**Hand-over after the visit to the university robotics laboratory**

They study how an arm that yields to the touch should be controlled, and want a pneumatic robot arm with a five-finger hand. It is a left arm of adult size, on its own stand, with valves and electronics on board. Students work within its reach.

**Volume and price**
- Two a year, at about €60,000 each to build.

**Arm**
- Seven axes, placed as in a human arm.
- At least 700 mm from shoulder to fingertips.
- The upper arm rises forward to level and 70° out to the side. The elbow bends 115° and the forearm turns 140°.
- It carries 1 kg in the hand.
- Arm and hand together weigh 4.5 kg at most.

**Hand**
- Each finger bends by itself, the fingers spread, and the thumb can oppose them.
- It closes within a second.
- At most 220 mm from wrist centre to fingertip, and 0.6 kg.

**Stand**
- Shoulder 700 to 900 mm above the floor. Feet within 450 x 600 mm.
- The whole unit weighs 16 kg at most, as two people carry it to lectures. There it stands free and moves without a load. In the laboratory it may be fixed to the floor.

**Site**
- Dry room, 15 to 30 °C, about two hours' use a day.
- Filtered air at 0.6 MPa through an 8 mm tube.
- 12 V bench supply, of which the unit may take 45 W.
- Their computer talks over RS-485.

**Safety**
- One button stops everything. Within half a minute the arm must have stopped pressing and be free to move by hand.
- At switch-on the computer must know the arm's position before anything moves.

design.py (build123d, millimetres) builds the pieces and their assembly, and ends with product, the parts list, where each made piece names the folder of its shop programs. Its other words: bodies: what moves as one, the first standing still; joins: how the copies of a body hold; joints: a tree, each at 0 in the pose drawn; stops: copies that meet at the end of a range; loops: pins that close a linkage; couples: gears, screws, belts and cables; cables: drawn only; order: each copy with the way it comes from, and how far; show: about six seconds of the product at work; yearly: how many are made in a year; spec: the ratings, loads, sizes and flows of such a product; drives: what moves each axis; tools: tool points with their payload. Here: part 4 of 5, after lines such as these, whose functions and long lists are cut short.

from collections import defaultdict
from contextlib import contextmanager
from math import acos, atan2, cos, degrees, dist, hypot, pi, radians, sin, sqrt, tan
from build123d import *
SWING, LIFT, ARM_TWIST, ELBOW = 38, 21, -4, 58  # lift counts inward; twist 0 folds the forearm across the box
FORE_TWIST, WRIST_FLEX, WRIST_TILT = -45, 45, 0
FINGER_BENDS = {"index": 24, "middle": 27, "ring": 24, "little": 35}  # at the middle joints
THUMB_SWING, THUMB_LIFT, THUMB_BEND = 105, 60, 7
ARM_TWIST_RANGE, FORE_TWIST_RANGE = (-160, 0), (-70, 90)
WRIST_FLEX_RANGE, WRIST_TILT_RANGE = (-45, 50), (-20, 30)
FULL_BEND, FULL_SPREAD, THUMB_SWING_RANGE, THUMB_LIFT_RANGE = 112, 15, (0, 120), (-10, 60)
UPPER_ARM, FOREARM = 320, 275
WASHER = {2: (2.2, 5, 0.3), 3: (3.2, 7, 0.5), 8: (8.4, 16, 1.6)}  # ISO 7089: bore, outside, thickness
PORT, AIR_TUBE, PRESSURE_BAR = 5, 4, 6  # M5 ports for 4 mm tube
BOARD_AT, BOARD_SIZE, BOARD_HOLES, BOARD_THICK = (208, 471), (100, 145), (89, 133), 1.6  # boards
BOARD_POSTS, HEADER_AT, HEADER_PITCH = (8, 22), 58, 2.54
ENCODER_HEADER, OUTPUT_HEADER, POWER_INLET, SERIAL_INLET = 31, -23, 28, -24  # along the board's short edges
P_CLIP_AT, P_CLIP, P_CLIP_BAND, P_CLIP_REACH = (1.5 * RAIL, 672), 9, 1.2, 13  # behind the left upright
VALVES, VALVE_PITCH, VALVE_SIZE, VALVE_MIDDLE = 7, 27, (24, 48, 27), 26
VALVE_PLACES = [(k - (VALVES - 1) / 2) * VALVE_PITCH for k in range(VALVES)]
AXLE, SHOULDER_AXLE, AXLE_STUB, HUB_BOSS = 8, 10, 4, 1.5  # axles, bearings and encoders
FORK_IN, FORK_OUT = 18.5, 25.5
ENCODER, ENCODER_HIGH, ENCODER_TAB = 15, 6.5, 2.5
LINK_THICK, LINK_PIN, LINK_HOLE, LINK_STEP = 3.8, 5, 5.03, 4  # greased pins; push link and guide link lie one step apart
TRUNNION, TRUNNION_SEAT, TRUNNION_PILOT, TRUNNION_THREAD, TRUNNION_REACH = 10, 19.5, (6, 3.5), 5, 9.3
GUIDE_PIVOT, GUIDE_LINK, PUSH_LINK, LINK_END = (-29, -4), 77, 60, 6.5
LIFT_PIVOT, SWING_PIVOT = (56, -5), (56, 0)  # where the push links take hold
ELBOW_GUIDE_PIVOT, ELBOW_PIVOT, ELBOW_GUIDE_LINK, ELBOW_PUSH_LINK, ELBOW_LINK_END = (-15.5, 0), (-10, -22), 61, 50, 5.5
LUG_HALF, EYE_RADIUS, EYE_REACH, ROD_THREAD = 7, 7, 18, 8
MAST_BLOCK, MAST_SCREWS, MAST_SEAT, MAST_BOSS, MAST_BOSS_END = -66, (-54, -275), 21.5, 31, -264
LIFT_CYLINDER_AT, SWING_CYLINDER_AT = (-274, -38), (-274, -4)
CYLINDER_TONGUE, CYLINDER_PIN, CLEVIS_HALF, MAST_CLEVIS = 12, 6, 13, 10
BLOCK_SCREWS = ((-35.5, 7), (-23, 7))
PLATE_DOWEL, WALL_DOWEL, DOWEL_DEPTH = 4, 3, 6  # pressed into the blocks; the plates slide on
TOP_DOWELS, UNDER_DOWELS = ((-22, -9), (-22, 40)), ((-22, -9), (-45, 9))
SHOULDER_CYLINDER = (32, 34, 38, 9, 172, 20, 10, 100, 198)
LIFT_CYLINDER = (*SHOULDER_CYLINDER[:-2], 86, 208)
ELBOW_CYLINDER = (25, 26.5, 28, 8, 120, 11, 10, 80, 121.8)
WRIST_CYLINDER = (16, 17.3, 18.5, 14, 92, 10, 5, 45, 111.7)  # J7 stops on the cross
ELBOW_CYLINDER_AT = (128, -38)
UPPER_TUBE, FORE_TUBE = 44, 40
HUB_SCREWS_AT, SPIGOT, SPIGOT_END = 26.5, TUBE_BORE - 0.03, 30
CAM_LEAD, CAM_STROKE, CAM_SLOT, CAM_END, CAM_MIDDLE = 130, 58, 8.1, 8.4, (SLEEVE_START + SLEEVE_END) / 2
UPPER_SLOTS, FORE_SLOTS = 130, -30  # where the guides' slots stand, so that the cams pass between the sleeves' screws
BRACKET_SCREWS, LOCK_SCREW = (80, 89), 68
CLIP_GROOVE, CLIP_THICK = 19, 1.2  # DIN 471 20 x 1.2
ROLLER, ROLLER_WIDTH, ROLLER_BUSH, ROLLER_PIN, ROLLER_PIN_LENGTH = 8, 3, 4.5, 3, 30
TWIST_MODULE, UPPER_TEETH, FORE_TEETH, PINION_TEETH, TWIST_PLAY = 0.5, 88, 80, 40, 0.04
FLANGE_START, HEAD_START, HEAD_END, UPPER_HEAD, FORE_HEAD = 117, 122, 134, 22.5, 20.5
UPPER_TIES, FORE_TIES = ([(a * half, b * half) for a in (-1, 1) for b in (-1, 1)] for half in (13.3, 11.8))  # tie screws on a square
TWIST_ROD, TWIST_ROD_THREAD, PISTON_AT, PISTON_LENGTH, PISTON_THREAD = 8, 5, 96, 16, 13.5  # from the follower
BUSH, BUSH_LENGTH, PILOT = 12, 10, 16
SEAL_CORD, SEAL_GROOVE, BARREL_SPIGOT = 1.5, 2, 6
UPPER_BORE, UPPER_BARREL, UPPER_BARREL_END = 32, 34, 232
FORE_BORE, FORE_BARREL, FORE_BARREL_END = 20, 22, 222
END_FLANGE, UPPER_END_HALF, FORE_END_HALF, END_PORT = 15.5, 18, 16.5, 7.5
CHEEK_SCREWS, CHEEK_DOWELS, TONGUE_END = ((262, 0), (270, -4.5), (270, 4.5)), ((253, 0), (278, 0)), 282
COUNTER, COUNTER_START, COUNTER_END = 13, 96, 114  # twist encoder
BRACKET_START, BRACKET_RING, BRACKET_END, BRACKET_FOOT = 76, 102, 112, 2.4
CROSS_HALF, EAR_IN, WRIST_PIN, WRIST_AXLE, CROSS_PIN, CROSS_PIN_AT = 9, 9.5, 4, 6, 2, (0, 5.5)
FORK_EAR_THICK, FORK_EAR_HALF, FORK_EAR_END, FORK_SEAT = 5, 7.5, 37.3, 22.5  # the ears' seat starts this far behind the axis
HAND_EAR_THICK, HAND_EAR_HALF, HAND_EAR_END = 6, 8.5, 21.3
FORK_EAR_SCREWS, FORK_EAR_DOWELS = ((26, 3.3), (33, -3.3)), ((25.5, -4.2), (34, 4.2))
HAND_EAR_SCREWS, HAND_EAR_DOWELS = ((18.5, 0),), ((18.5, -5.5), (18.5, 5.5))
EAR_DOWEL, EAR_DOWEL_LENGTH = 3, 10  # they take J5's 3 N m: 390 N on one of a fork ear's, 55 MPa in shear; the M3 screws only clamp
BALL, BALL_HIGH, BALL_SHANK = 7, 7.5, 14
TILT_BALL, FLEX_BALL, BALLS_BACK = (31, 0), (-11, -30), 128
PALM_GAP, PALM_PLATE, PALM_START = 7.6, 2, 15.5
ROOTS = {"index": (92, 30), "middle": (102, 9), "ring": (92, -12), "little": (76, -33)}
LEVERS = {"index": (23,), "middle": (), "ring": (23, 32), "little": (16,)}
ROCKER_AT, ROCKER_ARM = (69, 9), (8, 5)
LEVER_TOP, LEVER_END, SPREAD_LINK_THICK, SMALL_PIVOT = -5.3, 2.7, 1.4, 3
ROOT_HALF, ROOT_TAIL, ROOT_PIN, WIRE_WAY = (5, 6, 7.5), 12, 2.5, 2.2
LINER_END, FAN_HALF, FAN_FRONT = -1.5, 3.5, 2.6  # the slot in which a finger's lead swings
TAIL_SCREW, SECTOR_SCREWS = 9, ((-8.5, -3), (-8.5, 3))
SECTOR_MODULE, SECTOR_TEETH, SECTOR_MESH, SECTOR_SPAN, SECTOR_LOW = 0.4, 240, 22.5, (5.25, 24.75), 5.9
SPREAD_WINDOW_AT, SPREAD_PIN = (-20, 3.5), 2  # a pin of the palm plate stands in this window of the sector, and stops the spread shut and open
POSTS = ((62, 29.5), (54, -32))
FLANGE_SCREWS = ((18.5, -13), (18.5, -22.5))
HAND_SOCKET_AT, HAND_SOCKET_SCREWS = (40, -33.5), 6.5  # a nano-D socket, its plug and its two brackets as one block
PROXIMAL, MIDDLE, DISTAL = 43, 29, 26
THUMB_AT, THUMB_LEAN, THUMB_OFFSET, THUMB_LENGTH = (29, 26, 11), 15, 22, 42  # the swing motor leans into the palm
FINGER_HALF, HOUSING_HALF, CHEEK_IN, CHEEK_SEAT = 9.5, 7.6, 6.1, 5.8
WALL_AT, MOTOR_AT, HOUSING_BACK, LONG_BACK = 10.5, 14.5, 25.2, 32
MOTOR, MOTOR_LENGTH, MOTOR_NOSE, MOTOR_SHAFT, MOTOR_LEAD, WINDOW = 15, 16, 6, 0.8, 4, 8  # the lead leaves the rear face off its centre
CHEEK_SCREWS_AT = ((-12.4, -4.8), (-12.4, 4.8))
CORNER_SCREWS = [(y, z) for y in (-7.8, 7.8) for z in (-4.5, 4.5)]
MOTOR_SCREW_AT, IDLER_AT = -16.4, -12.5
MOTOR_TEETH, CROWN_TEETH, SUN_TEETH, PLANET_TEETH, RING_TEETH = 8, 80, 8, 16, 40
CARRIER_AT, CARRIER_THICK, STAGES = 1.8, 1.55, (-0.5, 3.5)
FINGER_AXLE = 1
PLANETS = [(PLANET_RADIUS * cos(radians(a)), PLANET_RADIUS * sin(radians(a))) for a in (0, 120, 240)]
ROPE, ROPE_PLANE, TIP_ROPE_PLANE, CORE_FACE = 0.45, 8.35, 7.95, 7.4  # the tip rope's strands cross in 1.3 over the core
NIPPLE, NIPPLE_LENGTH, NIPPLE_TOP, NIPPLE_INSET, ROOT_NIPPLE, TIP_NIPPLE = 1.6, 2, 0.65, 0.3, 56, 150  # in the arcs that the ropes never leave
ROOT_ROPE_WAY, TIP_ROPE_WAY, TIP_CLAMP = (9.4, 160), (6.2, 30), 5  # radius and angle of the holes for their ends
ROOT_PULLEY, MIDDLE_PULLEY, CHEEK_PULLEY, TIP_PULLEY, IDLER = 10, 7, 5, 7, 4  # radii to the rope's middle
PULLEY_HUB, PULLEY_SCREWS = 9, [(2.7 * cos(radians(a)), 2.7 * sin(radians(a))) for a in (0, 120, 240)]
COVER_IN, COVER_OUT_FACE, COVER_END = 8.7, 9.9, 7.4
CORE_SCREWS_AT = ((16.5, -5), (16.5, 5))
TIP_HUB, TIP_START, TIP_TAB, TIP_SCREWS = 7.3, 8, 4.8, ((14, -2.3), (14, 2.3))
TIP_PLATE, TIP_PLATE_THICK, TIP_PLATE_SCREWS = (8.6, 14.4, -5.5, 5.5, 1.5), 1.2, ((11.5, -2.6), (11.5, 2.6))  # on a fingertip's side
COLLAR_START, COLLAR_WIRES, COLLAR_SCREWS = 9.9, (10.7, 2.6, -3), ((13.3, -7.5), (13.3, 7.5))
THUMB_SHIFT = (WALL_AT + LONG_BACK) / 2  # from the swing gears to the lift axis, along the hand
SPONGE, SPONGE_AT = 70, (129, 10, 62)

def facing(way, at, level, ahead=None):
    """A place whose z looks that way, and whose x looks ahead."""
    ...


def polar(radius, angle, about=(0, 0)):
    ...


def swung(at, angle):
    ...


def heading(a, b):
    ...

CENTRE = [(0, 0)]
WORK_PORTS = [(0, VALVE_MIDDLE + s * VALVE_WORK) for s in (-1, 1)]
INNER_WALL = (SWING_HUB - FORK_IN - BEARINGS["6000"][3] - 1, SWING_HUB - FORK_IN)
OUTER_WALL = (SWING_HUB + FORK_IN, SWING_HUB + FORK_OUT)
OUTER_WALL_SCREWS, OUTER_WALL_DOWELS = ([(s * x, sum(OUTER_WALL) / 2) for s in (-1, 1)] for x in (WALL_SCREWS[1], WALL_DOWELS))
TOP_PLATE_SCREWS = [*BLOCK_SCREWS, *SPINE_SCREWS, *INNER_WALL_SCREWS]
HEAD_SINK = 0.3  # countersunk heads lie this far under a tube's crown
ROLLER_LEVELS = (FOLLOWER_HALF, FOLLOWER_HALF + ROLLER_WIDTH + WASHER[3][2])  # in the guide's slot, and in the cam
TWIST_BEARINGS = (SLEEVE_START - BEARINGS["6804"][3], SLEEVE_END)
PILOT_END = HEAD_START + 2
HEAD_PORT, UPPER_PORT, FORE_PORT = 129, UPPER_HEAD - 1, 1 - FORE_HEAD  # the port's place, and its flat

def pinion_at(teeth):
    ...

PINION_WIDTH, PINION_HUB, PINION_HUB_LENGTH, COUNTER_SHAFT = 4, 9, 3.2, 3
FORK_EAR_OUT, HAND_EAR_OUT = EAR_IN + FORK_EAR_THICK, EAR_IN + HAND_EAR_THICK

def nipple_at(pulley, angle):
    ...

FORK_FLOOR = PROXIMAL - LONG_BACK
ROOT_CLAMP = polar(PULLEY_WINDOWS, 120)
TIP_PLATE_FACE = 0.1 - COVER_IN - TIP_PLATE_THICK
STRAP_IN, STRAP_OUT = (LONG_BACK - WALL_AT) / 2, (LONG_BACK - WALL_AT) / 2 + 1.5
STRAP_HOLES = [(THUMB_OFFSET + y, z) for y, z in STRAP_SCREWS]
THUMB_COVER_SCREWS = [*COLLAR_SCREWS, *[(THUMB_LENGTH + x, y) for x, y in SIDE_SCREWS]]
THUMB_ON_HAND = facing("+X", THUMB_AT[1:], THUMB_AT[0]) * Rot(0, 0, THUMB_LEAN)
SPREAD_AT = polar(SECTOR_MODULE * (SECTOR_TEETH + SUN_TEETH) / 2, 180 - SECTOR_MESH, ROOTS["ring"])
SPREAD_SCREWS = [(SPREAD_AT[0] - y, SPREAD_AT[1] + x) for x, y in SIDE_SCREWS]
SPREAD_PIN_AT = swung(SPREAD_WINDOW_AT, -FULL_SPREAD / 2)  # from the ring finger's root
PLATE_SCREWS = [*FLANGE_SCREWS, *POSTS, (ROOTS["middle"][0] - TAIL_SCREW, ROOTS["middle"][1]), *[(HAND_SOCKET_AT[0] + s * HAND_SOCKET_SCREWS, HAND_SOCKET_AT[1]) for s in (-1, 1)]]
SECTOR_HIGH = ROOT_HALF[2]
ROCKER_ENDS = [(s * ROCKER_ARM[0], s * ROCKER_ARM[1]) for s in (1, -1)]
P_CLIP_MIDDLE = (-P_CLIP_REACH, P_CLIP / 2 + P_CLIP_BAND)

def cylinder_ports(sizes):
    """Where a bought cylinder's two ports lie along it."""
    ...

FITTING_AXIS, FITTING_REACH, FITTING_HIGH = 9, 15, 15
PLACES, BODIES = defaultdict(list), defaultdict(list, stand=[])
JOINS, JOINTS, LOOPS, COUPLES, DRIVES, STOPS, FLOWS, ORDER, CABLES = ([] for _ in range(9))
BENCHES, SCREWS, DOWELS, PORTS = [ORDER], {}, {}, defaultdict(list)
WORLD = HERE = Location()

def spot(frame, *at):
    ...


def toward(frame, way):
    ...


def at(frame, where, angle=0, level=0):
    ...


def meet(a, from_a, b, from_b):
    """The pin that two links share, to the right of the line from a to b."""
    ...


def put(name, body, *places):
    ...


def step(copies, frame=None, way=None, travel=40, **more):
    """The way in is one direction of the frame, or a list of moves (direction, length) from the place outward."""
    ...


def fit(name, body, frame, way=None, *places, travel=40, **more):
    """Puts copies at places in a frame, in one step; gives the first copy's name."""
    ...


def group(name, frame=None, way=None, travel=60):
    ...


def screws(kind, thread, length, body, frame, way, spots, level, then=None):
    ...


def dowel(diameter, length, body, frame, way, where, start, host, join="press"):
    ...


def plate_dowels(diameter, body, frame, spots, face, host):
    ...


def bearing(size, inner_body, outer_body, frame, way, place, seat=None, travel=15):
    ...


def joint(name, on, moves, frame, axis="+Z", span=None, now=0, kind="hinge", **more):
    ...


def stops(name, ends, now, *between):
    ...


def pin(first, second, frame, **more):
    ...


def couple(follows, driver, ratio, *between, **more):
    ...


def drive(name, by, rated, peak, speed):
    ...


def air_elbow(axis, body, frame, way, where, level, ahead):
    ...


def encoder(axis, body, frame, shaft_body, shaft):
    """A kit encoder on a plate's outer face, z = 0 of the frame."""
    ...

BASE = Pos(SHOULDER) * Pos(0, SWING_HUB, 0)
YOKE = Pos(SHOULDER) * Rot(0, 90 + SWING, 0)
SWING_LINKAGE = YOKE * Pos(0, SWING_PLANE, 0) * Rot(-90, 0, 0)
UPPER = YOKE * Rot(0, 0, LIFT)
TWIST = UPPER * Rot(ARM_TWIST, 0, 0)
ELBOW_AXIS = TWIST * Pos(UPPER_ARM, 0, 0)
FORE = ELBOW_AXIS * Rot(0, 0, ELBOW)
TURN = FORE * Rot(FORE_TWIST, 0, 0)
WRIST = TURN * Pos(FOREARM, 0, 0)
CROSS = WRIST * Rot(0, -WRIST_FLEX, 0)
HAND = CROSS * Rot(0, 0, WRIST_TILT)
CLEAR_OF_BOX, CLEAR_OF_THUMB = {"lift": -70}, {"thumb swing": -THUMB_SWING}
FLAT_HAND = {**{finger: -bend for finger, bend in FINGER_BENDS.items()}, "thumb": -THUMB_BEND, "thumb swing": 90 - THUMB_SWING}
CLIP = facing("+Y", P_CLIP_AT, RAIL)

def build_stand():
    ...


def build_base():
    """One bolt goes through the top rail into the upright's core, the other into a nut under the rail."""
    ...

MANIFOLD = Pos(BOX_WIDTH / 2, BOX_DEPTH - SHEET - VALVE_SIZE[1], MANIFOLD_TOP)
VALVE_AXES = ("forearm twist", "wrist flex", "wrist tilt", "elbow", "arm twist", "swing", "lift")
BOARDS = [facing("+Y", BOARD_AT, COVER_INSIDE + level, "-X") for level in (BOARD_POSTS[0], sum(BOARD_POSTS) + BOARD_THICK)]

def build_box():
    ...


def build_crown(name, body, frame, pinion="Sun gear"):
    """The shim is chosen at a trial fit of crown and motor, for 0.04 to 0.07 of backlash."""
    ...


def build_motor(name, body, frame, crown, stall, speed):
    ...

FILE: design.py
def build_gears(name, body, frame, housing, output, output_body, output_frame, sense=1, axle=20):
    """Crown, planetary stage and star stage, stacked on a housing's axle, with the ring in the piece that they turn."""
    dowel(FINGER_AXLE, axle, body, frame, "+Z", (0, 0), -axle / 2, housing, "glue")
    crown, first_sun = build_crown(name, body, frame)
    with group(name + " ring", frame, "+Z", 30):
        eye = fit(output, output_body, output_frame)
        ring = fit("Ring gear", output_body, frame, "+Z", travel=20)
    JOINS.append([ring, eye, "press"])
    carrier, planets = name + " carrier", []
    joint(carrier, body, carrier, frame)
    for stage, (level, on) in enumerate(zip(STAGES, (carrier, body))):
        names = [f"{name} {('planet', 'star')[stage]} {k + 1}" for k in range(len(PLANETS))]
        copies = [put("Planet gear", n, at(frame, where, 180 / PLANET_TEETH + heading((0, 0), where) * (1 + SUN_TEETH / PLANET_TEETH), level))[0] for n, where in zip(names, PLANETS)]
        step(copies, frame, "+Z", 15)
        planets.append(list(zip(names, copies)))
        for n, where in zip(names, PLANETS):
            joint(n, on, n, at(frame, where, 0, level))
        if stage == 0:
            with group(carrier, frame, "+Z", 15):
                plate = fit("Carrier", carrier, frame)
                second_sun = fit("Sun gear", carrier, frame, "+Z", Pos(0, 0, CARRIER_AT + CARRIER_THICK), travel=5)
            JOINS.append([second_sun, plate, "press"])
    cheek = fit("Planet cheek", body, frame, "+Z", travel=20)
    screws("Sunk", 1.6, 4, body, frame, "+Z", CHEEK_SCREWS_AT, HOUSING_HALF)
    star, wheel = RING_TEETH / PLANET_TEETH, RING_TEETH / SUN_TEETH
    for n, copy in planets[1]:
        couple(n, name, sense * star, copy, ring)
    couple(carrier, planets[1][0][0], -PLANET_TEETH / SUN_TEETH, second_sun, planets[1][0][1])
    for n, copy in planets[0]:
        couple(n, name, sense * star * (1 + wheel), copy, ring, planet=True)
    couple(name + " crown", planets[0][0][0], -wheel * (2 + wheel) / (star * (1 + wheel)), first_sun, planets[0][0][1], planet=True)
    build_motor(name, body, frame, crown, 0.3, 170)  # 1.54 mN m x 350, less a sixth for the bridge's drop and a third for the gears
    return cheek, eye


def build_rope(piece, body, frame, nipple_body, nipple_frame, pulley, ends_body, ends_frame):
    """Its nipple is set in one pulley. Its ends are drawn tight and clamped on the other, where they can be taken up again."""
    cord, nipple = put(piece, body, frame) + put("Rope nipple", nipple_body, nipple_frame)
    step([cord, nipple, *put(piece + " ends", ends_body, ends_frame)], in_place="wound")
    JOINS.append([nipple, pulley, "glue"])
    return cord


def build_finger_end(name, body, frame, bend):
    """The drive of a middle joint, and all that lies beyond it."""
    middle, tip = at(frame, (0, 0), -bend), name + " tip"
    end = at(middle, (MIDDLE, 0), -bend * CHEEK_PULLEY / TIP_PULLEY)
    joint(name, body, name + " middle", frame, "-Z", (0, FULL_BEND), bend, **({} if name == "thumb" else {"after": CLEAR_OF_THUMB}))
    joint(tip, name + " middle", tip, end, "-Z")
    housing = fit("Gear housing", body, frame)
    cheek, core = build_gears(name, body, frame, housing, "Middle core", name + " middle", middle, -1)
    stops(name, [0], bend, core, housing)
    cover = fit("Pulley cover", name + " middle", middle, "-Z", travel=10)
    screws("Sunk", 1.6, 4, name + " middle", middle, "-Z", CORE_SCREWS_AT, -COVER_OUT_FACE)
    with group(tip, end, "+Z", 30):
        hub = fit("Tip hub", tip, end)
        fit("Fingertip", tip, end, "+X", travel=15)
        fit("Tip screw", tip, end, "+Y", *[facing("+Y", where, TIP_HUB) for where in TIP_SCREWS], travel=10)
        fit("Tip plate", tip, end, "-Z", travel=10)
        fit("Tip screw", tip, end, "-Z", *[facing("-Z", where, TIP_PLATE_FACE) for where in TIP_PLATE_SCREWS], travel=10)
        dowel(ROOT_PIN, 20, tip, end, "+Z", (0, 0), -10, hub)
    cord = build_rope("Tip rope", name + " middle", middle, body, at(frame, nipple_at(CHEEK_PULLEY, TIP_NIPPLE), TIP_NIPPLE, TIP_ROPE_PLANE), cheek, tip, end)
    x, y = polar(*TIP_ROPE_WAY)
    screws("Set", 2, 3, tip, end, "+Y", [(x, TIP_CLAMP)], y + ROPE + 3)
    fit("Plain cover", name + " middle", middle, "+Z", travel=10)
    screws("Sunk", 1.6, 4, name + " middle", middle, "+Z", CORE_SCREWS_AT, COVER_OUT_FACE)
    couple(tip, name, CHEEK_PULLEY / TIP_PULLEY, hub, cheek, belt=cord)  # the rope crosses and one pulley stands, so both joints bend alike
    return cover

def build_finger(name):
    base, bend = at(HAND, ROOTS[name]), FINGER_BENDS[name]
    root = base * Rot(-90, 0, 0)
    first = at(root, (0, 0), -bend * MIDDLE_PULLEY / ROOT_PULLEY)
    frame, block_body, body = at(first, (PROXIMAL, 0)), "palm" if name == "middle" else name + " block", name + " proximal"
    if name != "middle":
        joint("spread" if name == "ring" else name + " spread", "palm", block_body, base, "-Z", (0, FULL_SPREAD) if name == "ring" else None)
    joint(name + " root", block_body, body, root, "-Z")
    with group(name + " finger", HAND, "+Z"):
        cover = build_finger_end(name, body, frame, bend)
        with group(name + " fork", first, "-X", 15):
            fork = fit("Root fork", body, first)
            JOINS.append([fit("Fork bush", body, first, "-X", facing("+X", (MOTOR_LEAD, 0), FORK_FLOOR - 0.5), travel=15), fork, "glue"])
        screws("Sunk", 1.6, 10, body, first, "-X", CORNER_SCREWS, FORK_FLOOR)
        fit("Idler", name + " idler", at(frame, (IDLER_AT, 0)), "-Z", travel=10)
        fit("Shoulder screw", body, frame, "-Z", facing("-Z", (IDLER_AT, 0), -HOUSING_HALF), travel=10)
        joint(name + " idler", body, name + " idler", at(frame, (IDLER_AT, 0)))
        with group(name + " root block", first, "-X", 30):
            block = fit(name.capitalize() + " block", block_body, base)
            tail = name in ("middle", "ring")
            JOINS.append([fit("Long liner" if tail else "Liner", block_body, base, "-X", facing("-X", (0, 0), LINER_END), travel=25), block, "glue"])
            for way, side in (("+Z", 1), ("-Z", -1)):
                dowel(ROOT_PIN, 5, block_body, base, way, (0, 0), side * (PALM_GAP + PALM_PLATE - 5.1), block)
        pulley = fit("Root pulley", block_body, root, "-Z", travel=10)
        screws("Sunk", 1.6, 6, block_body, root, "-Z", PULLEY_SCREWS, -COVER_OUT_FACE)
        dowel(ROOT_PIN, 5, block_body, root, "+Z", (0, 0), HOUSING_HALF - 5, block)
        nipple = at(at(frame, (0, 0), -bend), nipple_at(MIDDLE_PULLEY, ROOT_NIPPLE), ROOT_NIPPLE, -ROPE_PLANE)
        cord = build_rope("Root rope", body, first, name + " middle", nipple, cover, block_body, root)
        fit("Washer M2", block_body, root, "-Z", facing("-Z", ROOT_CLAMP, -COVER_OUT_FACE - ROPE), travel=10)
        screws("Button", 2, 2.5, block_body, root, "-Z", [ROOT_CLAMP], -COVER_OUT_FACE - ROPE - WASHER[2][2])  # on the crushed rope its tip stays 0.35 inside the pulley
    couple(name + " root", name, MIDDLE_PULLEY / ROOT_PULLEY, pulley, cover, belt=cord)
    stops(name, [0], bend, fork, block)  # the rope is clamped with the finger on both its stops


THUMB_ROOT = HAND * THUMB_ON_HAND
THUMB_BASE = at(THUMB_ROOT, (0, 0), THUMB_SWING - THUMB_LEAN)
LIFT_DRIVE = THUMB_BASE * facing("+Y", (THUMB_OFFSET, THUMB_SHIFT), 0, "+Z")
THUMB = at(LIFT_DRIVE, (0, 0), THUMB_LIFT)
SPREAD_DRIVE = at(HAND, SPREAD_AT, 90)
FLIP = Rot(180, 0, 0)


def build_strap(frame):
    fit("Thumb strap", "thumb base", frame, "+Z", travel=30)
    screws("Sunk", 1.6, 4, "thumb base", frame, "+Z", STRAP_HOLES, STRAP_OUT)


def build_thumb():
    joint("thumb swing", "palm", "thumb base", THUMB_ROOT, "+Z", THUMB_SWING_RANGE, THUMB_SWING)
    joint("thumb lift", "thumb base", "thumb proximal", LIFT_DRIVE, "+Z", THUMB_LIFT_RANGE, THUMB_LIFT, after=FLAT_HAND)
    palm = fit("Palm base", "palm", THUMB_ROOT)
    _, base = build_gears("thumb swing", "palm", THUMB_ROOT, palm, "Thumb base", "thumb base", LIFT_DRIVE, axle=24)
    build_strap(THUMB_BASE)
    _, collar = build_gears("thumb lift", "thumb base", LIFT_DRIVE, base, "Thumb collar", "thumb proximal", THUMB)
    build_strap(THUMB_BASE * FLIP)
    stops("thumb swing", THUMB_SWING_RANGE, THUMB_SWING, base, palm)
    stops("thumb lift", THUMB_LIFT_RANGE, THUMB_LIFT, collar, base)
    with group("thumb end", THUMB, "+X", 20):
        build_finger_end("thumb", "thumb proximal", at(THUMB, (THUMB_LENGTH, 0)), THUMB_BEND)
    for side in (THUMB, THUMB * FLIP):
        fit("Thumb cover", "thumb proximal", side, "+Z", travel=10)
        screws("Sunk", 1.6, 5, "thumb proximal", side, "+Z", THUMB_COVER_SCREWS, COVER_OUT_FACE)


def spread_link_between(name, piece, start, start_body, end, end_body):
    frame = at(HAND, start, heading(start, end), LEVER_TOP)
    fit(piece, name, frame, "+Z", Pos(0, 0, 0.05), travel=25)
    for where, body in ((start, start_body), (end, end_body)):
        fit("Shoulder screw", body, at(HAND, where, 0, LEVER_TOP), "+Z", travel=25)
    joint(name, start_body, name, frame)
    pin(name, end_body, at(HAND, end, 0, LEVER_TOP))


def build_hand():
    top, lever = PALM_GAP + PALM_PLATE, lambda finger, k=0: (ROOTS[finger][0] - LEVERS[finger][k], ROOTS[finger][1])
    ends = [(ROCKER_AT[0] + x, ROCKER_AT[1] + y) for x, y in ROCKER_ENDS]
    fit("Back plate", "palm", HAND)
    fit("Rocker", "rocker", at(HAND, ROCKER_AT), "+Z")
    fit("Shoulder screw", "palm", at(HAND, ROCKER_AT, 0, -PALM_GAP), "+Z")
    joint("rocker", "palm", "rocker", at(HAND, ROCKER_AT))
    with group("spread drive", HAND, "+Z"):
        housing = fit("Gear housing", "palm", SPREAD_DRIVE)
        dowel(FINGER_AXLE, 20, "palm", SPREAD_DRIVE, "+Z", (0, 0), -10, housing, "glue")
        crown, pinion = build_crown("spread", "palm", SPREAD_DRIVE, "Spread pinion")
        build_motor("spread", "palm", SPREAD_DRIVE, crown, 0.29, 195)  # 1.54 mN m x 300, less a sixth for the bridge's drop and a quarter for the gears
    for finger in ROOTS:
        build_finger(finger)
    spread_link_between("little link", "Little link", lever("ring", 1), "ring block", lever("little"), "little block")
    spread_link_between("ring link", "Rocker link", lever("ring"), "ring block", ends[1], "rocker")
    spread_link_between("index link", "Rocker link", ends[0], "rocker", lever("index"), "index block")
    sector = fit("Sector gear", "ring block", at(HAND, ROOTS["ring"]), "+Z", travel=10)
    screws("Sunk", 1.6, 4, "ring block", at(HAND, ROOTS["ring"]), "+Z", SECTOR_SCREWS, SECTOR_HIGH)
    couple("spread crown", "spread", SECTOR_TEETH / SUN_TEETH, pinion, sector)
    fit("Palm post", "palm", HAND, "+Z", *[Pos(*where) for where in POSTS])
    fit("Hand socket", "palm", at(HAND, HAND_SOCKET_AT), "+Z")
    for way, side in (("-Z", -1), ("+Z", 1)):
        if side > 0:
            fit("Palm plate", "palm", HAND, [("+Z", 3), ("-X", 110)])
        screws("Sunk", 2, 6, "palm", HAND, way, PLATE_SCREWS[len(FLANGE_SCREWS):], side * top)
        screws("Sunk", 1.6, 4, "palm", HAND, way, SPREAD_SCREWS, side * top)
    stops("spread", (0, FULL_SPREAD), 0, sector, dowel(SPREAD_PIN, 5, "palm", at(HAND, ROOTS["ring"]), "+Z", SPREAD_PIN_AT, top - 5, "Palm plate-1"))
    with group("thumb", HAND, "-X", 60):
        build_thumb()
    for way, side in (("-Z", -1), ("+Z", 1)):
        screws("Sunk", 2, 6, "palm", HAND, way, FLANGE_SCREWS, side * top)


# ---------------------------------------------------------------- wrist
def build_ear(piece, size, body, frame, dowels, block, way="+Z"):
    for where in dowels:
        dowel(EAR_DOWEL, EAR_DOWEL_LENGTH, body, frame, "+Z", where, -DOWEL_DEPTH, block)
    with group(f"{piece.lower()} {len(PLACES[piece]) + 1}", frame, way, 25):
        ear = fit(piece, body, frame)
        bearing(size, "wrist cross", body, frame, "-Z", HERE, ear)


def build_hand_ear(frame):
    build_ear("Hand ear", "686", "palm", frame, HAND_EAR_DOWELS, "Palm base-1")
    screws("Cap", 3, 12, "palm", frame, "+Z", HAND_EAR_SCREWS, HAND_EAR_THICK)


def build_fork_ear(frame, way="+Z"):
    build_ear("Fork ear", "684", "forearm", frame, FORK_EAR_DOWELS, "Forearm end block-1", way)
    screws("Sunk", 3, 12, "forearm", frame, "+Z", FORK_EAR_SCREWS, FORK_EAR_THICK)


def build_wrist_cross():
    build_hand_ear(HAND * facing("-Z", (0, 0), -EAR_IN))
    with group("wrist cross", CROSS, "-X", 20):
        cross = fit("Wrist cross", "wrist cross", CROSS)
        dowel(WRIST_PIN, 10, "wrist cross", CROSS, "+Y", (0, 0), FORK_EAR_OUT - 11, cross)
    ear = HAND * facing("+Z", (0, 0), EAR_IN)
    build_hand_ear(ear)
    with group("wrist lever", CROSS, "-Z"):
        lever = fit("Wrist lever", "wrist cross", CROSS)
        axle = fit("Wrist axle", "wrist cross", CROSS, "+Z", travel=50)
    JOINS.append([axle, lever, "press"])
    dowel(CROSS_PIN, 12, "wrist cross", CROSS, "-X", CROSS_PIN_AT, 6, cross)
    stops("wrist tilt", WRIST_TILT_RANGE, WRIST_TILT, "Palm base-1", cross)
    encoder("wrist tilt", "palm", ear * Pos(0, 0, HAND_EAR_THICK), "wrist cross", axle)
    return cross


def build_wrist_cylinder(axis, way, ball, front_frame, front_body):
    rear, front = TURN * Pos(BALLS_BACK, *ball), front_frame * Pos(0, *ball)
    line, up = front.position - rear.position, Vector(toward(TURN, way))
    frame = Plane(rear.position, x_dir=line, z_dir=line.cross(up).cross(line)).location
    body, rod = axis + " cylinder", axis + " rod"
    with group(body, TURN, way, 15):
        unit = put("Wrist cylinder", body, frame) + put("Wrist cylinder rod", rod, frame * Pos(line.length - BALL_SHANK - WRIST_CYLINDER[-1], 0, 0))
        step(unit)
        for end, place, socket_body, stud_body, side in ((rear, frame, body, "forearm", "-X"), (front, at(frame, (line.length, 0), 180), rod, front_body, "+X")):
            step(put("Ball socket", socket_body, place) + put("Ball stud", stud_body, end * facing(way, (0, 0), 0)), frame, side, 15)
        for x, ahead in zip(cylinder_ports(WRIST_CYLINDER), ("-Z", "-X") if axis == "wrist tilt" else ("+Z", "+Z")):
            air_elbow(axis, body, frame, "-Y", (x, 0), -WRIST_CYLINDER[2] / 2, ahead)
    joint(body, "forearm", body, frame, "+X", kind="ball")
    joint(rod, body, rod, frame, "+X", kind="slide")
    pin(rod, front_body, front, type="ball")
    drive(axis, unit, 2.8, 3.2, 180)  # pulling and pushing at mid-range, less an eighth for friction; 1.9 at the ends of J6's range


# ---------------------------------------------------------------- twist units
def build_roller(body, frame):
    with group(f"roller {len(PLACES['Roller']) + 1}", frame, "+Z", 15):
        roller = fit("Roller", body, frame)
        JOINS.append([fit("Roller bush", body, frame, "+Z", travel=5), roller, "press"])
    return roller


def build_twist_unit(axis, limb, outer, inner, angle, span, slots):
    """A structural cylinder, whose rod turns it in the cam sleeve of the outer tube."""
    upper = limb == "Upper"
    tube_body, body, rod = ("upper tube", "upper arm", "arm twist rod") if upper else ("forearm tube", "forearm", "forearm twist rod")
    bore, end, crown = (UPPER_BORE, UPPER_BARREL_END, UPPER_TUBE / 2) if upper else (FORE_BORE, FORE_BARREL_END, FORE_TUBE / 2)
    teeth, ties, port, half = (UPPER_TEETH, UPPER_TIES, UPPER_PORT, FORK_IN) if upper else (FORE_TEETH, FORE_TIES, FORE_PORT, FORE_END_HALF)
    stroke = CAM_MIDDLE + (angle - sum(span) / 2) * CAM_LEAD / 360
    guide_frame = inner * Rot(slots - 90, 0, 0)
    slider, ring = guide_frame * Pos(stroke, 0, 0), lambda x: facing("+X", (0, 0), x)
    seal = f"O-ring {bore - 2.5}"
    guide = fit(limb + " guide", body, guide_frame)
    JOINS.append([fit("Rod bush", body, inner, "+X", ring(PILOT_END - BUSH_LENGTH), travel=15), guide, "press"])
    rings = bearing("6804", body, tube_body, inner, "-X", ring(TWIST_BEARINGS[1]), travel=85)
    follower = fit("Follower", rod, slider, "-X", travel=85)
    fit("Twist rod", rod, slider, "+X", travel=85)
    for side in (slider, slider * FLIP):
        build_roller(rod, side * Pos(0, 0, ROLLER_LEVELS[0]))
    sleeve = fit(limb + " sleeve", tube_body, outer, "-X", travel=85)
    dowel(ROLLER_PIN, ROLLER_PIN_LENGTH, rod, slider, "+Z", (0, 0), -ROLLER_PIN_LENGTH / 2, follower)
    for side in (slider, slider * FLIP):
        fit("Washer M3", rod, side, "+Z", Pos(0, 0, ROLLER_LEVELS[0] + ROLLER_WIDTH), travel=15)
        roller = build_roller(rod, side * Pos(0, 0, ROLLER_LEVELS[1]))
        fit("Roller spacer", rod, side, "+Z", Pos(0, 0, ROLLER_LEVELS[1] + ROLLER_WIDTH), travel=10)  # the outer tube keeps it on
    bearing("6804", body, tube_body, inner, "-X", ring(TWIST_BEARINGS[0]))
    fit("Circlip", body, inner, None, ring(TWIST_BEARINGS[0] - CLIP_THICK), in_place="opened")
    with group(axis + " head", inner, "+X", 100):
        fit(limb + " head block", body, inner)
        fit("O-ring 8", body, inner, "-X", ring(PILOT_END + SEAL_GROOVE / 2), travel=8)
        fit(seal, body, inner, "+X", ring(HEAD_END + BARREL_SPIGOT / 2), travel=8)
    with group(axis + " piston", inner, "+X", 20):
        plunger = fit(limb + " piston", rod, slider * Pos(PISTON_AT, 0, 0))
        fit(seal, rod, slider, "+X", ring(PISTON_AT + PISTON_LENGTH / 2), travel=12)
    barrel_copy = fit(limb + " barrel", body, inner, "+X", travel=100)
    with group(axis + " end", inner, "+X", 15):
        fit(limb + " end block", body, inner)
        fit(seal, body, inner, "-X", ring(end - BARREL_SPIGOT / 2), travel=8)
    screws("Cap", 3, round(end + END_FLANGE - FLANGE_START - 0.5), body, inner, "+X", ties, end + END_FLANGE)
    JOINS.append([rings[1], fit(limb + " tube", tube_body, outer, "-X", travel=90), "press"])  # the inner bearing slides in
    screws("Sunk", 3, 10 if upper else 8, tube_body, outer, "-Z", [(LOCK_SCREW, 0)], HEAD_SINK - crown)
    counter, wheel = outer * facing("+X", (0, pinion_at(teeth)), 0), axis + " pinion"
    with group(axis + " encoder", outer, "+Z", 15):
        fit(limb + " bracket", tube_body, outer)
        unit = put("Twist encoder", tube_body, counter) + put("Twist encoder shaft", wheel, counter * Pos(0, 0, COUNTER_END - 7.5))
        step(unit, outer, "+X", 25)
        screws("Set", 3, 3, tube_body, outer, "+Z", [((BRACKET_RING + BRACKET_END) / 2, 0)], pinion_at(teeth) + COUNTER / 2 + 3)
        phase = 180 / PINION_TEETH - (angle + slots - 90) * teeth / PINION_TEETH
        pinion_frame = at(counter, (0, 0), phase, FLANGE_START + 0.5)
        pinion = fit("Encoder pinion", wheel, pinion_frame, "+Z", travel=10)
        screws("Set", 2, 3, wheel, pinion_frame, "+Y", [(0, -PINION_HUB_LENGTH / 2)], COUNTER_SHAFT / 2 + 3)
    screws("Cap", 3, 6 if upper else 10, tube_body, outer, "+Z", [(x, 0) for x in BRACKET_SCREWS], crown - 1 + BRACKET_FOOT)
    PORTS[axis + " encoder"].append((tube_body, counter))
    with group(axis + " hub", outer, "-X", 25):
        fit("Shoulder hub" if upper else "Elbow hub", tube_body, outer)
        axle = build_axle(tube_body, at(outer, (0, 0), 90), upper)
    for way in ("+Y", "-Y", "+Z", "-Z"):
        screws("Sunk", 3, 12 if upper else 10, tube_body, outer, way, [(HUB_SCREWS_AT, 0)], (crown - HEAD_SINK) * int(way[0] + "1"))
    air_elbow(axis, body, inner, "+Y" if upper else "-Y", (HEAD_PORT, 0), port, "-Z")
    air_elbow(axis, body, inner, "-Z" if upper else "-Y", (end + END_PORT, 0), -half, "-X")
    for (_, elbow), x in zip(PORTS[axis], (HEAD_END + BARREL_SPIGOT + 1, end - BARREL_SPIGOT - 1)):
        FLOWS.append({"of": "air", "bar": PRESSURE_BAR, "in": spot(elbow, 10, 0, FITTING_AXIS), "out": spot(inner, x, 0, bore / 2 - 3)})
    joint(rod, body, rod, slider, "+X", kind="slide")
    joint(wheel, tube_body, wheel, counter * Pos(0, 0, FLANGE_START))
    couple(rod, axis, CAM_LEAD / 360, roller, sleeve, starts=2)
    couple(wheel, axis, -teeth / PINION_TEETH, pinion, guide)
    drive(axis, (barrel_copy, plunger), *((7.5, 8, 120) if upper else (2.5, 3, 180)))  # pulling and pushing, less the seals' drag and 15% for the rollers
    return axle


def build_axle(body, frame, shoulder):
    piece, diameter, screw = ("Shoulder axle", SHOULDER_AXLE, 8) if shoulder else ("Axle", AXLE, 6)
    axle = fit(piece, body, frame, "+Z", travel=50)
    screws("Set", 4, screw, body, frame, "+Y", CENTRE, diameter / 2 - 0.5 + screw)
    return axle


# ---------------------------------------------------------------- the two-link mechanism of J1, J2 and J4
class Linkage:
    """A cylinder and guide links on one body, and push links to the other; their frame's z is the joint's axis."""

    def __init__(self, axis, frame, body, other, pivot, hold, cylinder_at, half=LUG_HALF):
        self.axis, self.frame, self.body, self.other, self.half = axis, frame, body, other, half
        self.pivot, self.hold, self.cylinder_at, self.small = pivot, hold, cylinder_at, axis == "elbow"
        self.pin = meet(pivot, ELBOW_GUIDE_LINK if self.small else GUIDE_LINK, hold, ELBOW_PUSH_LINK if self.small else PUSH_LINK)

    def sides(self):
        return (("+Z", 1, self.axis + " {} a"), ("-Z", -1, self.axis + " {} b"))

    def link(self, kind, name, start, level, body, way="+X"):
        frame = at(self.frame, start, heading(start, self.pin), level)
        fit(f"Elbow {kind} link" if self.small else f"{kind.capitalize()} link", name, frame, way, travel=50)
        joint(name, body, name, frame)
        pin(name, self.axis + " rod", at(self.frame, self.pin, 0, level))

    def clip(self, body, way, where, level):
        fit("E-clip", body, self.frame * facing(way, where, level), "-Y", Pos(0, 0, 0.03), travel=10)

    def through(self, body, where, start="+Z"):
        fit("Long link pin" if self.half > LUG_HALF else "Link pin", body, at(self.frame, where), start, travel=2 * self.half + 22)
        for way, side, _ in self.sides():
            self.clip(body, way, where, side * (self.half + 2 * LINK_STEP))

    def spacer(self, body, way, where, level):
        fit("Spacer", body, self.frame, way, facing(way, where, level), travel=5)

    def guides(self):
        for way, side, name in self.sides():
            self.spacer(self.body, way, self.pivot, side * self.half)
            self.link("guide", name.format("guide"), self.pivot, side * (self.half + 1.5 * LINK_STEP), self.body)
        self.through(self.body, self.pivot)

    def cylinder(self, piece, sizes, clevis, rated, peak, speed):
        frame, length = at(self.frame, self.cylinder_at, heading(self.cylinder_at, self.pin)), dist(self.cylinder_at, self.pin)
        body, rod = self.axis + " cylinder", self.axis + " rod"
        aside = "-Z" if self.axis == "swing" else "+Z"  # J1's front elbow looks away from the box, which it passes
        with group(body, frame, [("+X", 14), ("-Y", 80)]):
            unit = put(piece, body, frame) + put(piece + " rod", rod, frame * Pos(length - EYE_REACH - sizes[-1], 0, 0))
            step(unit)
            fit("Rod eye" if self.half == LUG_HALF else "Cross head", rod, frame * Pos(length, 0, 0), "+X", travel=15)
            for x in cylinder_ports(sizes):
                air_elbow(self.axis, body, frame, "-Z" if self.small else "-Y", (x, 0), -sizes[2] / 2, "-X" if self.small else "+X" if x < 40 else aside)
        half = CLEVIS_HALF if self.small else MAST_CLEVIS
        dowel(CYLINDER_PIN, 2 * half, self.body, self.frame, "+Z", self.cylinder_at, -half, clevis)
        joint(body, self.body, body, frame)
        joint(rod, body, rod, frame, "+X", kind="slide")
        drive(self.axis, unit, rated, peak, speed)

    def push_links(self, start="+Z"):
        for way, side, name in self.sides():
            self.link("push", name.format("push"), self.hold, side * (self.half + LINK_STEP / 2), self.other)
            self.spacer(self.other, way, self.hold, side * (self.half + LINK_STEP))
        self.through(self.other, self.hold, start)

    def trunnions(self):
        for way, side, name in self.sides():
            fit("Trunnion", self.other, self.frame, way, facing(way, self.hold, side * TRUNNION_SEAT), travel=10)
            self.link("push", name.format("push"), self.hold, side * (self.half + LINK_STEP / 2), self.other, way)
            self.clip(self.other, way, self.hold, side * (self.half + LINK_STEP))

    def close(self, start="+Z"):
        self.through(self.axis + " rod", self.pin, start)


def build_fork_side(piece, size, body, frame, way, shaft_body, place):
    """A plate with its bearing, pushed over the end of an axle and onto its dowels."""
    with group(f"{piece.lower()} {len(PLACES[piece]) + 1}", frame, way, 20):
        plate = fit(piece, body, frame)
        return bearing(size, shaft_body, body, frame, {"+": "-", "-": "+"}[way[0]] + way[1], place, plate)[0]


def push_fit(ring, axle):
    JOINS.append([ring, axle, "press"])  # a push fit on the h6 axle; the ring's own balls and the plate's lip hold it


def build_forearm():
    axle = build_twist_unit("forearm twist", "Forearm", FORE, TURN, FORE_TWIST, FORE_TWIST_RANGE, FORE_SLOTS)
    ears = [WRIST * facing(way, (0, 0), side * EAR_IN, "-X") for way, side in (("+Y", 1), ("-Y", -1))]
    build_fork_ear(ears[1])
    with group("hand", CROSS, "+Y", 100):
        build_hand()
        cross = build_wrist_cross()
    build_fork_ear(ears[0], [("+Z", 4.1), ((-1, -1, 0), 3.5), ("-Y", 40)])
    shaft = dowel(WRIST_PIN, 16, "wrist cross", CROSS, "-Y", (0, 0), 11 - FORK_EAR_OUT, cross)
    encoder("wrist flex", "forearm", ears[1] * Pos(0, 0, FORK_EAR_THICK), "wrist cross", shaft)
    build_wrist_cylinder("wrist flex", "-Y", FLEX_BALL, CROSS, "wrist cross")
    build_wrist_cylinder("wrist tilt", "+Y", TILT_BALL, HAND, "palm")
    return axle


def build_arm():
    axle = build_twist_unit("arm twist", "Upper", UPPER, TWIST, ARM_TWIST, ARM_TWIST_RANGE, UPPER_SLOTS)
    links = Linkage("elbow", ELBOW_AXIS, "upper arm", "forearm tube", ELBOW_GUIDE_PIVOT, swung(ELBOW_PIVOT, ELBOW), (ELBOW_CYLINDER_AT[0] - UPPER_ARM, ELBOW_CYLINDER_AT[1]))
    links.cylinder("Elbow cylinder", ELBOW_CYLINDER, "Upper head block-1", 7.4, 10, 120)  # pulling at 90 degrees and pushing at 45, less an eighth for friction; 5.5 and 6.6 at full bend
    links.guides()
    rings = []
    for side in (FLIP, HERE):
        cheek = ELBOW_AXIS * side * Pos(0, 0, FORK_IN)
        if side is HERE:
            with group("forearm", ELBOW_AXIS, "+Z", 100):
                elbow_axle = build_forearm()
        plate_dowels(PLATE_DOWEL, "upper arm", TWIST * side, CHEEK_DOWELS, FORK_IN, "Upper end block-1")
        rings.append(build_fork_side("Elbow cheek", "698", "upper arm", cheek, "+Z", "forearm tube", HERE))
        screws("Sunk", 3, 12, "upper arm", TWIST * side, "+Z", CHEEK_SCREWS, FORK_OUT)
    push_fit(rings[0], elbow_axle)
    links.push_links()
    links.close()
    encoder("elbow", "upper arm", at(ELBOW_AXIS, (0, 0), 180, FORK_OUT), "forearm tube", elbow_axle)
    return axle


def build_shoulder(swing_axle):
    hold = swung(SWING_PIVOT, -SWING)
    swing = Linkage("swing", SWING_LINKAGE, "yoke", "stand", GUIDE_PIVOT, hold, SWING_CYLINDER_AT)
    lift = Linkage("lift", YOKE, "yoke", "upper tube", GUIDE_PIVOT, swung(LIFT_PIVOT, LIFT), LIFT_CYLINDER_AT, FORK_OUT)
    with group("yoke spine", YOKE, "-Y", 30):
        spine = fit("Yoke spine", "yoke", YOKE)
        bearing("6000", "stand", "yoke", YOKE, "+Y", facing("-Y", (0, 0), INNER_WALL[1]), spine)
        for spots, face in ((TOP_DOWELS, -FORK_IN), (UNDER_DOWELS, FORK_IN)):
            plate_dowels(PLATE_DOWEL, "yoke", YOKE, spots, face, spine)
    with group("yoke wall", YOKE, "+Y", 20):
        wall = fit("Yoke wall", "yoke", YOKE)
        bearing("6900", "stand", "yoke", YOKE, "-Y", facing("+Y", (0, 0), OUTER_WALL[0]), wall)
        plate_dowels(WALL_DOWEL, "yoke", YOKE, OUTER_WALL_DOWELS, -FORK_IN, wall)
    ring = build_fork_side("Yoke top plate", "6900", "yoke", YOKE, "-Z", "upper tube", facing("-Z", (0, 0), -FORK_IN))
    screws("Sunk", 3, 12, "yoke", YOKE, "-Z", TOP_PLATE_SCREWS, -FORK_OUT)
    screws("Sunk", 4, 12, "yoke", YOKE, "-Z", OUTER_WALL_SCREWS, -FORK_OUT)
    encoder("swing", "yoke", YOKE * facing("+Y", (0, 0), OUTER_WALL[1], "-Z"), "stand", swing_axle)
    mast = fit("Mast", "yoke", YOKE, "-X")
    screws("Cap", 4, 35, "yoke", YOKE, "+Z", [(MAST_SCREWS[0], 0)], FORK_IN)
    head = fit("Mast head", "yoke", YOKE, "-X")
    screws("Cap", 4, 30, "yoke", YOKE, "+Z", [(MAST_SCREWS[1], 0)], MAST_BOSS / 2 - 1)
    JOINS.extend([mast, socket, "glue"] for socket in (spine, head))
    with group("arm", YOKE, [("+Z", 10), ("-Y", 150)]):
        lift_axle = build_arm()
    push_fit(ring, lift_axle)
    build_fork_side("Yoke under plate", "6900", "yoke", YOKE, "+Z", "upper tube", Pos(0, 0, FORK_IN))
    screws("Sunk", 3, 12, "yoke", YOKE, "+Z", BLOCK_SCREWS, FORK_OUT)
    swing.guides()
    swing.cylinder("Shoulder cylinder", SHOULDER_CYLINDER, head, 21, 29.5, 90)  # pulling at 55 degrees and pushing at 100, less an eighth for friction; it pulls 10 hanging, 26 level
    swing.push_links("-Z")
    swing.close("-Z")
    encoder("lift", "yoke", at(YOKE, (0, 0), 90, FORK_OUT), "upper tube", lift_axle)
    lift.cylinder("Lift cylinder", LIFT_CYLINDER, head, 21, 28.5, 90)  # pulling at 45 degrees out and pushing at 80, less an eighth for friction; it pulls 9 at the inner end, 26 at the outer
    lift.trunnions()
    lift.guides()
    lift.close()


build_stand()
build_shoulder(build_base())
build_box()
fit("Sponge ball", "sponge", HAND, "+Y", Pos(SPONGE_AT), travel=100)
joint("sponge", "palm", "sponge", HAND * Pos(SPONGE_AT), "+Y", (0, 100), kind="slide", loose=True)


# ================================================================ tubes and leads
TUBE_FINISH, GREY_LEAD, BLACK_LEAD = "#e6e8ea plastic", "#b9bcbe plastic", "black rubber"
LEAD, FINGER_LEAD, HAND_CABLE, LAY = 2, 1.5, 5, 4.6


def via(body, frame, *points):
    return [(body, Vector(spot(frame, *p)), None) for p in points]


def plug(body, frame, where, way):
    return [(body, Vector(spot(frame, *where)), Vector(toward(frame, way)))]


def bearings_of(path):
    legs = [(b[1] - a[1]).normalized() for a, b in zip(path, path[1:])]
    return [station[2] or (a + b).normalized() for station, a, b in zip(path, legs[:1] + legs, legs + legs[-1:])]


def cable(diameter, finish, path):
    CABLES.append({"d": diameter, "finish": finish, "through": [[body, [round(v, 2) for v in p], [round(v, 3) for v in way]] for (body, p, _), way in zip(path, bearings_of(path))]})


def strand(path, across, over):
    """One tube or lead of a bundle, so many lays off its middle."""
    side, stations = Vector(0, 1, 0), []
    for (body, p, _), way in zip(path, bearings_of(path)):
        side = (side - way * side.dot(way)).normalized()
        stations.append((body, p + (side * over + side.cross(way) * across) * LAY, way))
    return stations


def air_line(axis, port, *paths):
    body, frame = PORTS[axis][port]
    valve = MANIFOLD * Pos(VALVE_PLACES[VALVE_AXES.index(axis)], WORK_PORTS[port][1], VALVE_SIZE[2])
    start = plug("stand", valve, (0, 0, 5), "+Z") + plug("stand", valve, (0, 0, FITTING_HIGH + 8), "+Z")
    end = plug(body, frame, (FITTING_REACH + 3, 0, FITTING_AXIS), "-X") + plug(body, frame, (5, 0, FITTING_AXIS), "-X")
    cable(AIR_TUBE, TUBE_FINISH, start + sum(paths, []) + end)


def clipped(radius, angle=0):
    """The way through the P-clip, which takes the arm's pull off the boards' plugs."""
    u, v = polar(radius, angle, P_CLIP_MIDDLE)
    return plug("stand", CLIP, (u, 8, v), "-Y") + plug("stand", CLIP, (u, -8, v), "-Y")


def encoder_lead(axis, *paths):
    body, frame = PORTS[axis + " encoder"][0]
    k = VALVE_AXES.index(axis)
    x = ENCODER_HEADER - (2 * k + 0.5) * HEADER_PITCH
    start = plug("stand", BOARDS[1], (x, HEADER_AT, BOARD_THICK), "+Z") + via("stand", BOARDS[1], (x + 12, HEADER_AT + 6, 22 + 2 * k))
    start += via("stand", WORLD, (90, 36 + 2.4 * k, 560), (50 - 2.4 * k, 37, 600)) + clipped((P_CLIP - LEAD) / 2, 360 * k / VALVES)
    end = plug(body, frame, (0, 0, COUNTER_START), "+Z") if "twist" in axis else plug(body, frame, (0, 0, ENCODER_HIGH), "-Z")
    cable(LEAD, GREY_LEAD, start + sum(paths, []) + end)


OVER_SHOULDER = via("stand", WORLD, (104, 58, 760), (96, 58, 825), (78, 60, 880)) + via("yoke", WORLD, (37, 62, 905), (-9, 62, 887))
TO_ELBOW = OVER_SHOULDER + via("upper tube", WORLD, (-35, 62, 842), (-56, 62, 785)) + via("upper arm", WORLD, (-80, 66, 713))
BUNDLE = TO_ELBOW + via("upper arm", FORE, (-4, 72, -16), (0, 16, -42)) + via("forearm tube", FORE, (24, -22, -35), (68, -33, -13))

TO_UPPER_ARM = via("stand", WORLD, (150, 55, 760), (112, 50, 830), (80, 44, 884)) + via("yoke", WORLD, (30, 38, 902), (-18, 24, 880)) + via("upper tube", WORLD, (-38, 8, 832))
TO_MAST = via("stand", WORLD, (236, 68, 745), (240, 64, 812), (186, 62, 856)) + via("yoke", YOKE, (-102, 99, -12), (-91, 50, -24), (-88, 0, -26))
# J1's tubes hang in a loop over the box, which the mast takes up as it swings, and go round the mast's foot to their cylinder.
# They are 765 and 675 long; the way at -20 degrees takes 690 and 590.
SWING_LOOP = via("stand", WORLD, (250, 54, 745), (292, 52, 800), (270, 54, 858), (200, 58, 880)) + via("yoke", YOKE, (-116, 97, -8), (-101, 50, -27), (-98, 4, -27), (-98, -21, -3), (-106, -10, 32))


def route_arm():
    """The tubes hang in free loops; a few more ties than the one drawn keep the bundle together"""
    air_line("forearm twist", 0, strand(BUNDLE, 0.5, 1), via("forearm", TURN, (110, -32, -40)))
    air_line("forearm twist", 1, strand(BUNDLE, -0.5, 1), via("forearm", TURN, (130, -40, 0), (175, -32, 0)))
    air_line("wrist flex", 0, strand(BUNDLE, 0.5, -1), via("forearm", TURN, (110, -50, -30), (134, -54, -42)))
    air_line("wrist flex", 1, strand(BUNDLE, -0.5, -1), via("forearm", TURN, (135, -40, -20), (192, -54, -36)))
    air_line("wrist tilt", 0, strand(BUNDLE, 0.5, 0), via("forearm", TURN, (122, -38, 12), (146, -16, 18)))
    air_line("wrist tilt", 1, strand(BUNDLE, -0.5, 0), via("forearm", TURN, (135, -44, 7), (160, -18, 22), (174, 18, 20)))
    air_line("elbow", 0, strand(TO_UPPER_ARM, 0, -1), via("upper arm", TWIST, (82, -12, -44), (100, -34, -27)))
    air_line("elbow", 1, strand(TO_ELBOW, 1.5, -1)[:-1], via("upper arm", TWIST, (172, 12, -52), (200, -28, -32)))
    air_line("arm twist", 0, strand(TO_UPPER_ARM, 0, 0), via("upper arm", TWIST, (104, 32, -48)))
    air_line("arm twist", 1, strand(TO_ELBOW, 1.5, 0)[:-1], via("upper arm", TWIST, (176, 32, -46)))
    air_line("swing", 0, strand(SWING_LOOP, 0, -0.5), via("yoke", YOKE, (-145, 14, 58), (-195, 38, 54)))
    air_line("swing", 1, strand(SWING_LOOP, 0, 0.5))
    air_line("lift", 0, strand(TO_MAST, 0, -0.5), via("yoke", YOKE, (-100, -48, -30), (-130, -84, -12), (-190, -78, 0)))
    air_line("lift", 1, strand(TO_MAST, 0, 0.5), via("yoke", YOKE, (-80, -44, -22), (-66, -73, 20), (-93, -74, 45)))
    encoder_lead("swing", via("stand", WORLD, (38, 50, 760)), via("yoke", BASE, (0, 50, -22), (0, 42, -3)))
    encoder_lead("lift", via("stand", WORLD, (116, 42, 750), (128, 26, 796)), via("yoke", WORLD, (138, -25, 796), (112, -62, 776)))
    encoder_lead("arm twist", via("stand", WORLD, (110, 42, 750), (122, 26, 790)), via("yoke", WORLD, (134, -25, 784), (104, -62, 754)), via("upper tube", UPPER, (50, 2, 44), (78, 0, 32)))
    encoder_lead("elbow", strand(TO_ELBOW, 1.4, 1), via("upper arm", ELBOW_AXIS, (-60, 38, 22), (-16, 8, 46)))
    encoder_lead("forearm twist", strand(TO_ELBOW, 1.9, 1.2), via("upper arm", ELBOW_AXIS, (-50, 50, 20)), via("forearm tube", FORE, (34, 26, 42), (76, 0, 31)))
    encoder_lead("wrist flex", strand(BUNDLE, -1.3, -1), via("forearm", TURN, (135, -46, -12), (225, -40, -10), (264, -36, -2)))
    encoder_lead("wrist tilt", strand(BUNDLE, -1.3, 1.2), via("forearm", TURN, (134, -50, 4), (225, -38, 26), (252, -14, 34)), via("palm", HAND, (0, -2, 32)))
    start = plug("stand", BOARDS[0], (ENCODER_HEADER, HEADER_AT, BOARD_THICK + 11), "+X") + via("stand", WORLD, (135, 8, 536), (76, 42, 544), (26, 48, 600)) + clipped(0)
    cable(3, BLACK_LEAD, plug("stand", BOARDS[0], (OUTPUT_HEADER - 8, HEADER_AT, BOARD_THICK + 11), "+X") + start[:1])  # its branch to the motors' header
    wrist = via("forearm", TURN, (135, -48, -4), (239, -44, -1)) + via("palm", HAND, (0, -70, 4), (28, -70, 0))
    cable(HAND_CABLE, BLACK_LEAD, start + strand(BUNDLE, -1.6, 0) + wrist + plug("palm", at(HAND, HAND_SOCKET_AT), (0, -12, 0), "+Y"))


def route_hand():
    """A finger's lead leaves its liner just behind the root axis, and enters the motor above its centre, so its free length hardly changes with the bend."""
    (x, y), back = HAND_SOCKET_AT, (-MOTOR_AT - MOTOR_LENGTH, MOTOR_LEAD, 0)

    def lead(name, start, *paths):
        cable(FINGER_LEAD, "#c0281e plastic", via("palm", HAND, (x + start[0], y + 3.5, start[1])) + sum(paths, []) + plug(*PORTS[name][0], back, "+X"))

    ways = {"little": (-1.6, (63, -31.6, -0.5)), "ring": (0, (68, -16, 0)), "middle": (1.6, (66, -10, 1.6), (77, 6, 0.5)), "index": (3.2, (62, -8, 3.2), (68, 18, 2), (77, 28.5, 0.3))}
    for finger, (level, *points) in ways.items():
        block, base = "palm" if finger == "middle" else finger + " block", at(HAND, ROOTS[finger])
        tail = ROOT_TAIL if finger in ("middle", "ring") else ROOT_HALF[0]
        lead(finger, (2, level), via("palm", HAND, (50, -27, level), (57, -27 if finger == "little" else -25, level), *points), plug(block, base, (-tail - 1, 0, 0), "+X"), plug(block, base, (LINER_END, 0, 0), "+X"))
    cable(FINGER_LEAD, "#c0281e plastic", plug("palm", HAND, (SPREAD_AT[0], y + 3.5, -MOTOR_LEAD), "+Y") + plug("palm", SPREAD_DRIVE, (back[0], 0, -MOTOR_LEAD), "+X"))
    lead("thumb swing", (-7, -2), via("palm", HAND, (30, -16, -1)))
    lead("thumb lift", (-8, 2), via("palm", HAND, (28, -21, 8), (22, -13, 20), (1, 6, 28)), via("thumb base", LIFT_DRIVE, (-46, 4, -2)))
    cable(FINGER_LEAD, "#c0281e plastic", via("palm", HAND, (x - 5, y + 3.5, 2), (31, -16, 8), (24, -12, 18)) + via("thumb base", LIFT_DRIVE, (-38, 18, -8), (-22, 24, -4))
          + plug("thumb proximal", THUMB, (COLLAR_WIRES[0], FINGER_HALF + 2, COLLAR_WIRES[2]), "-Y") + plug("thumb proximal", THUMB, COLLAR_WIRES, "-Y"))
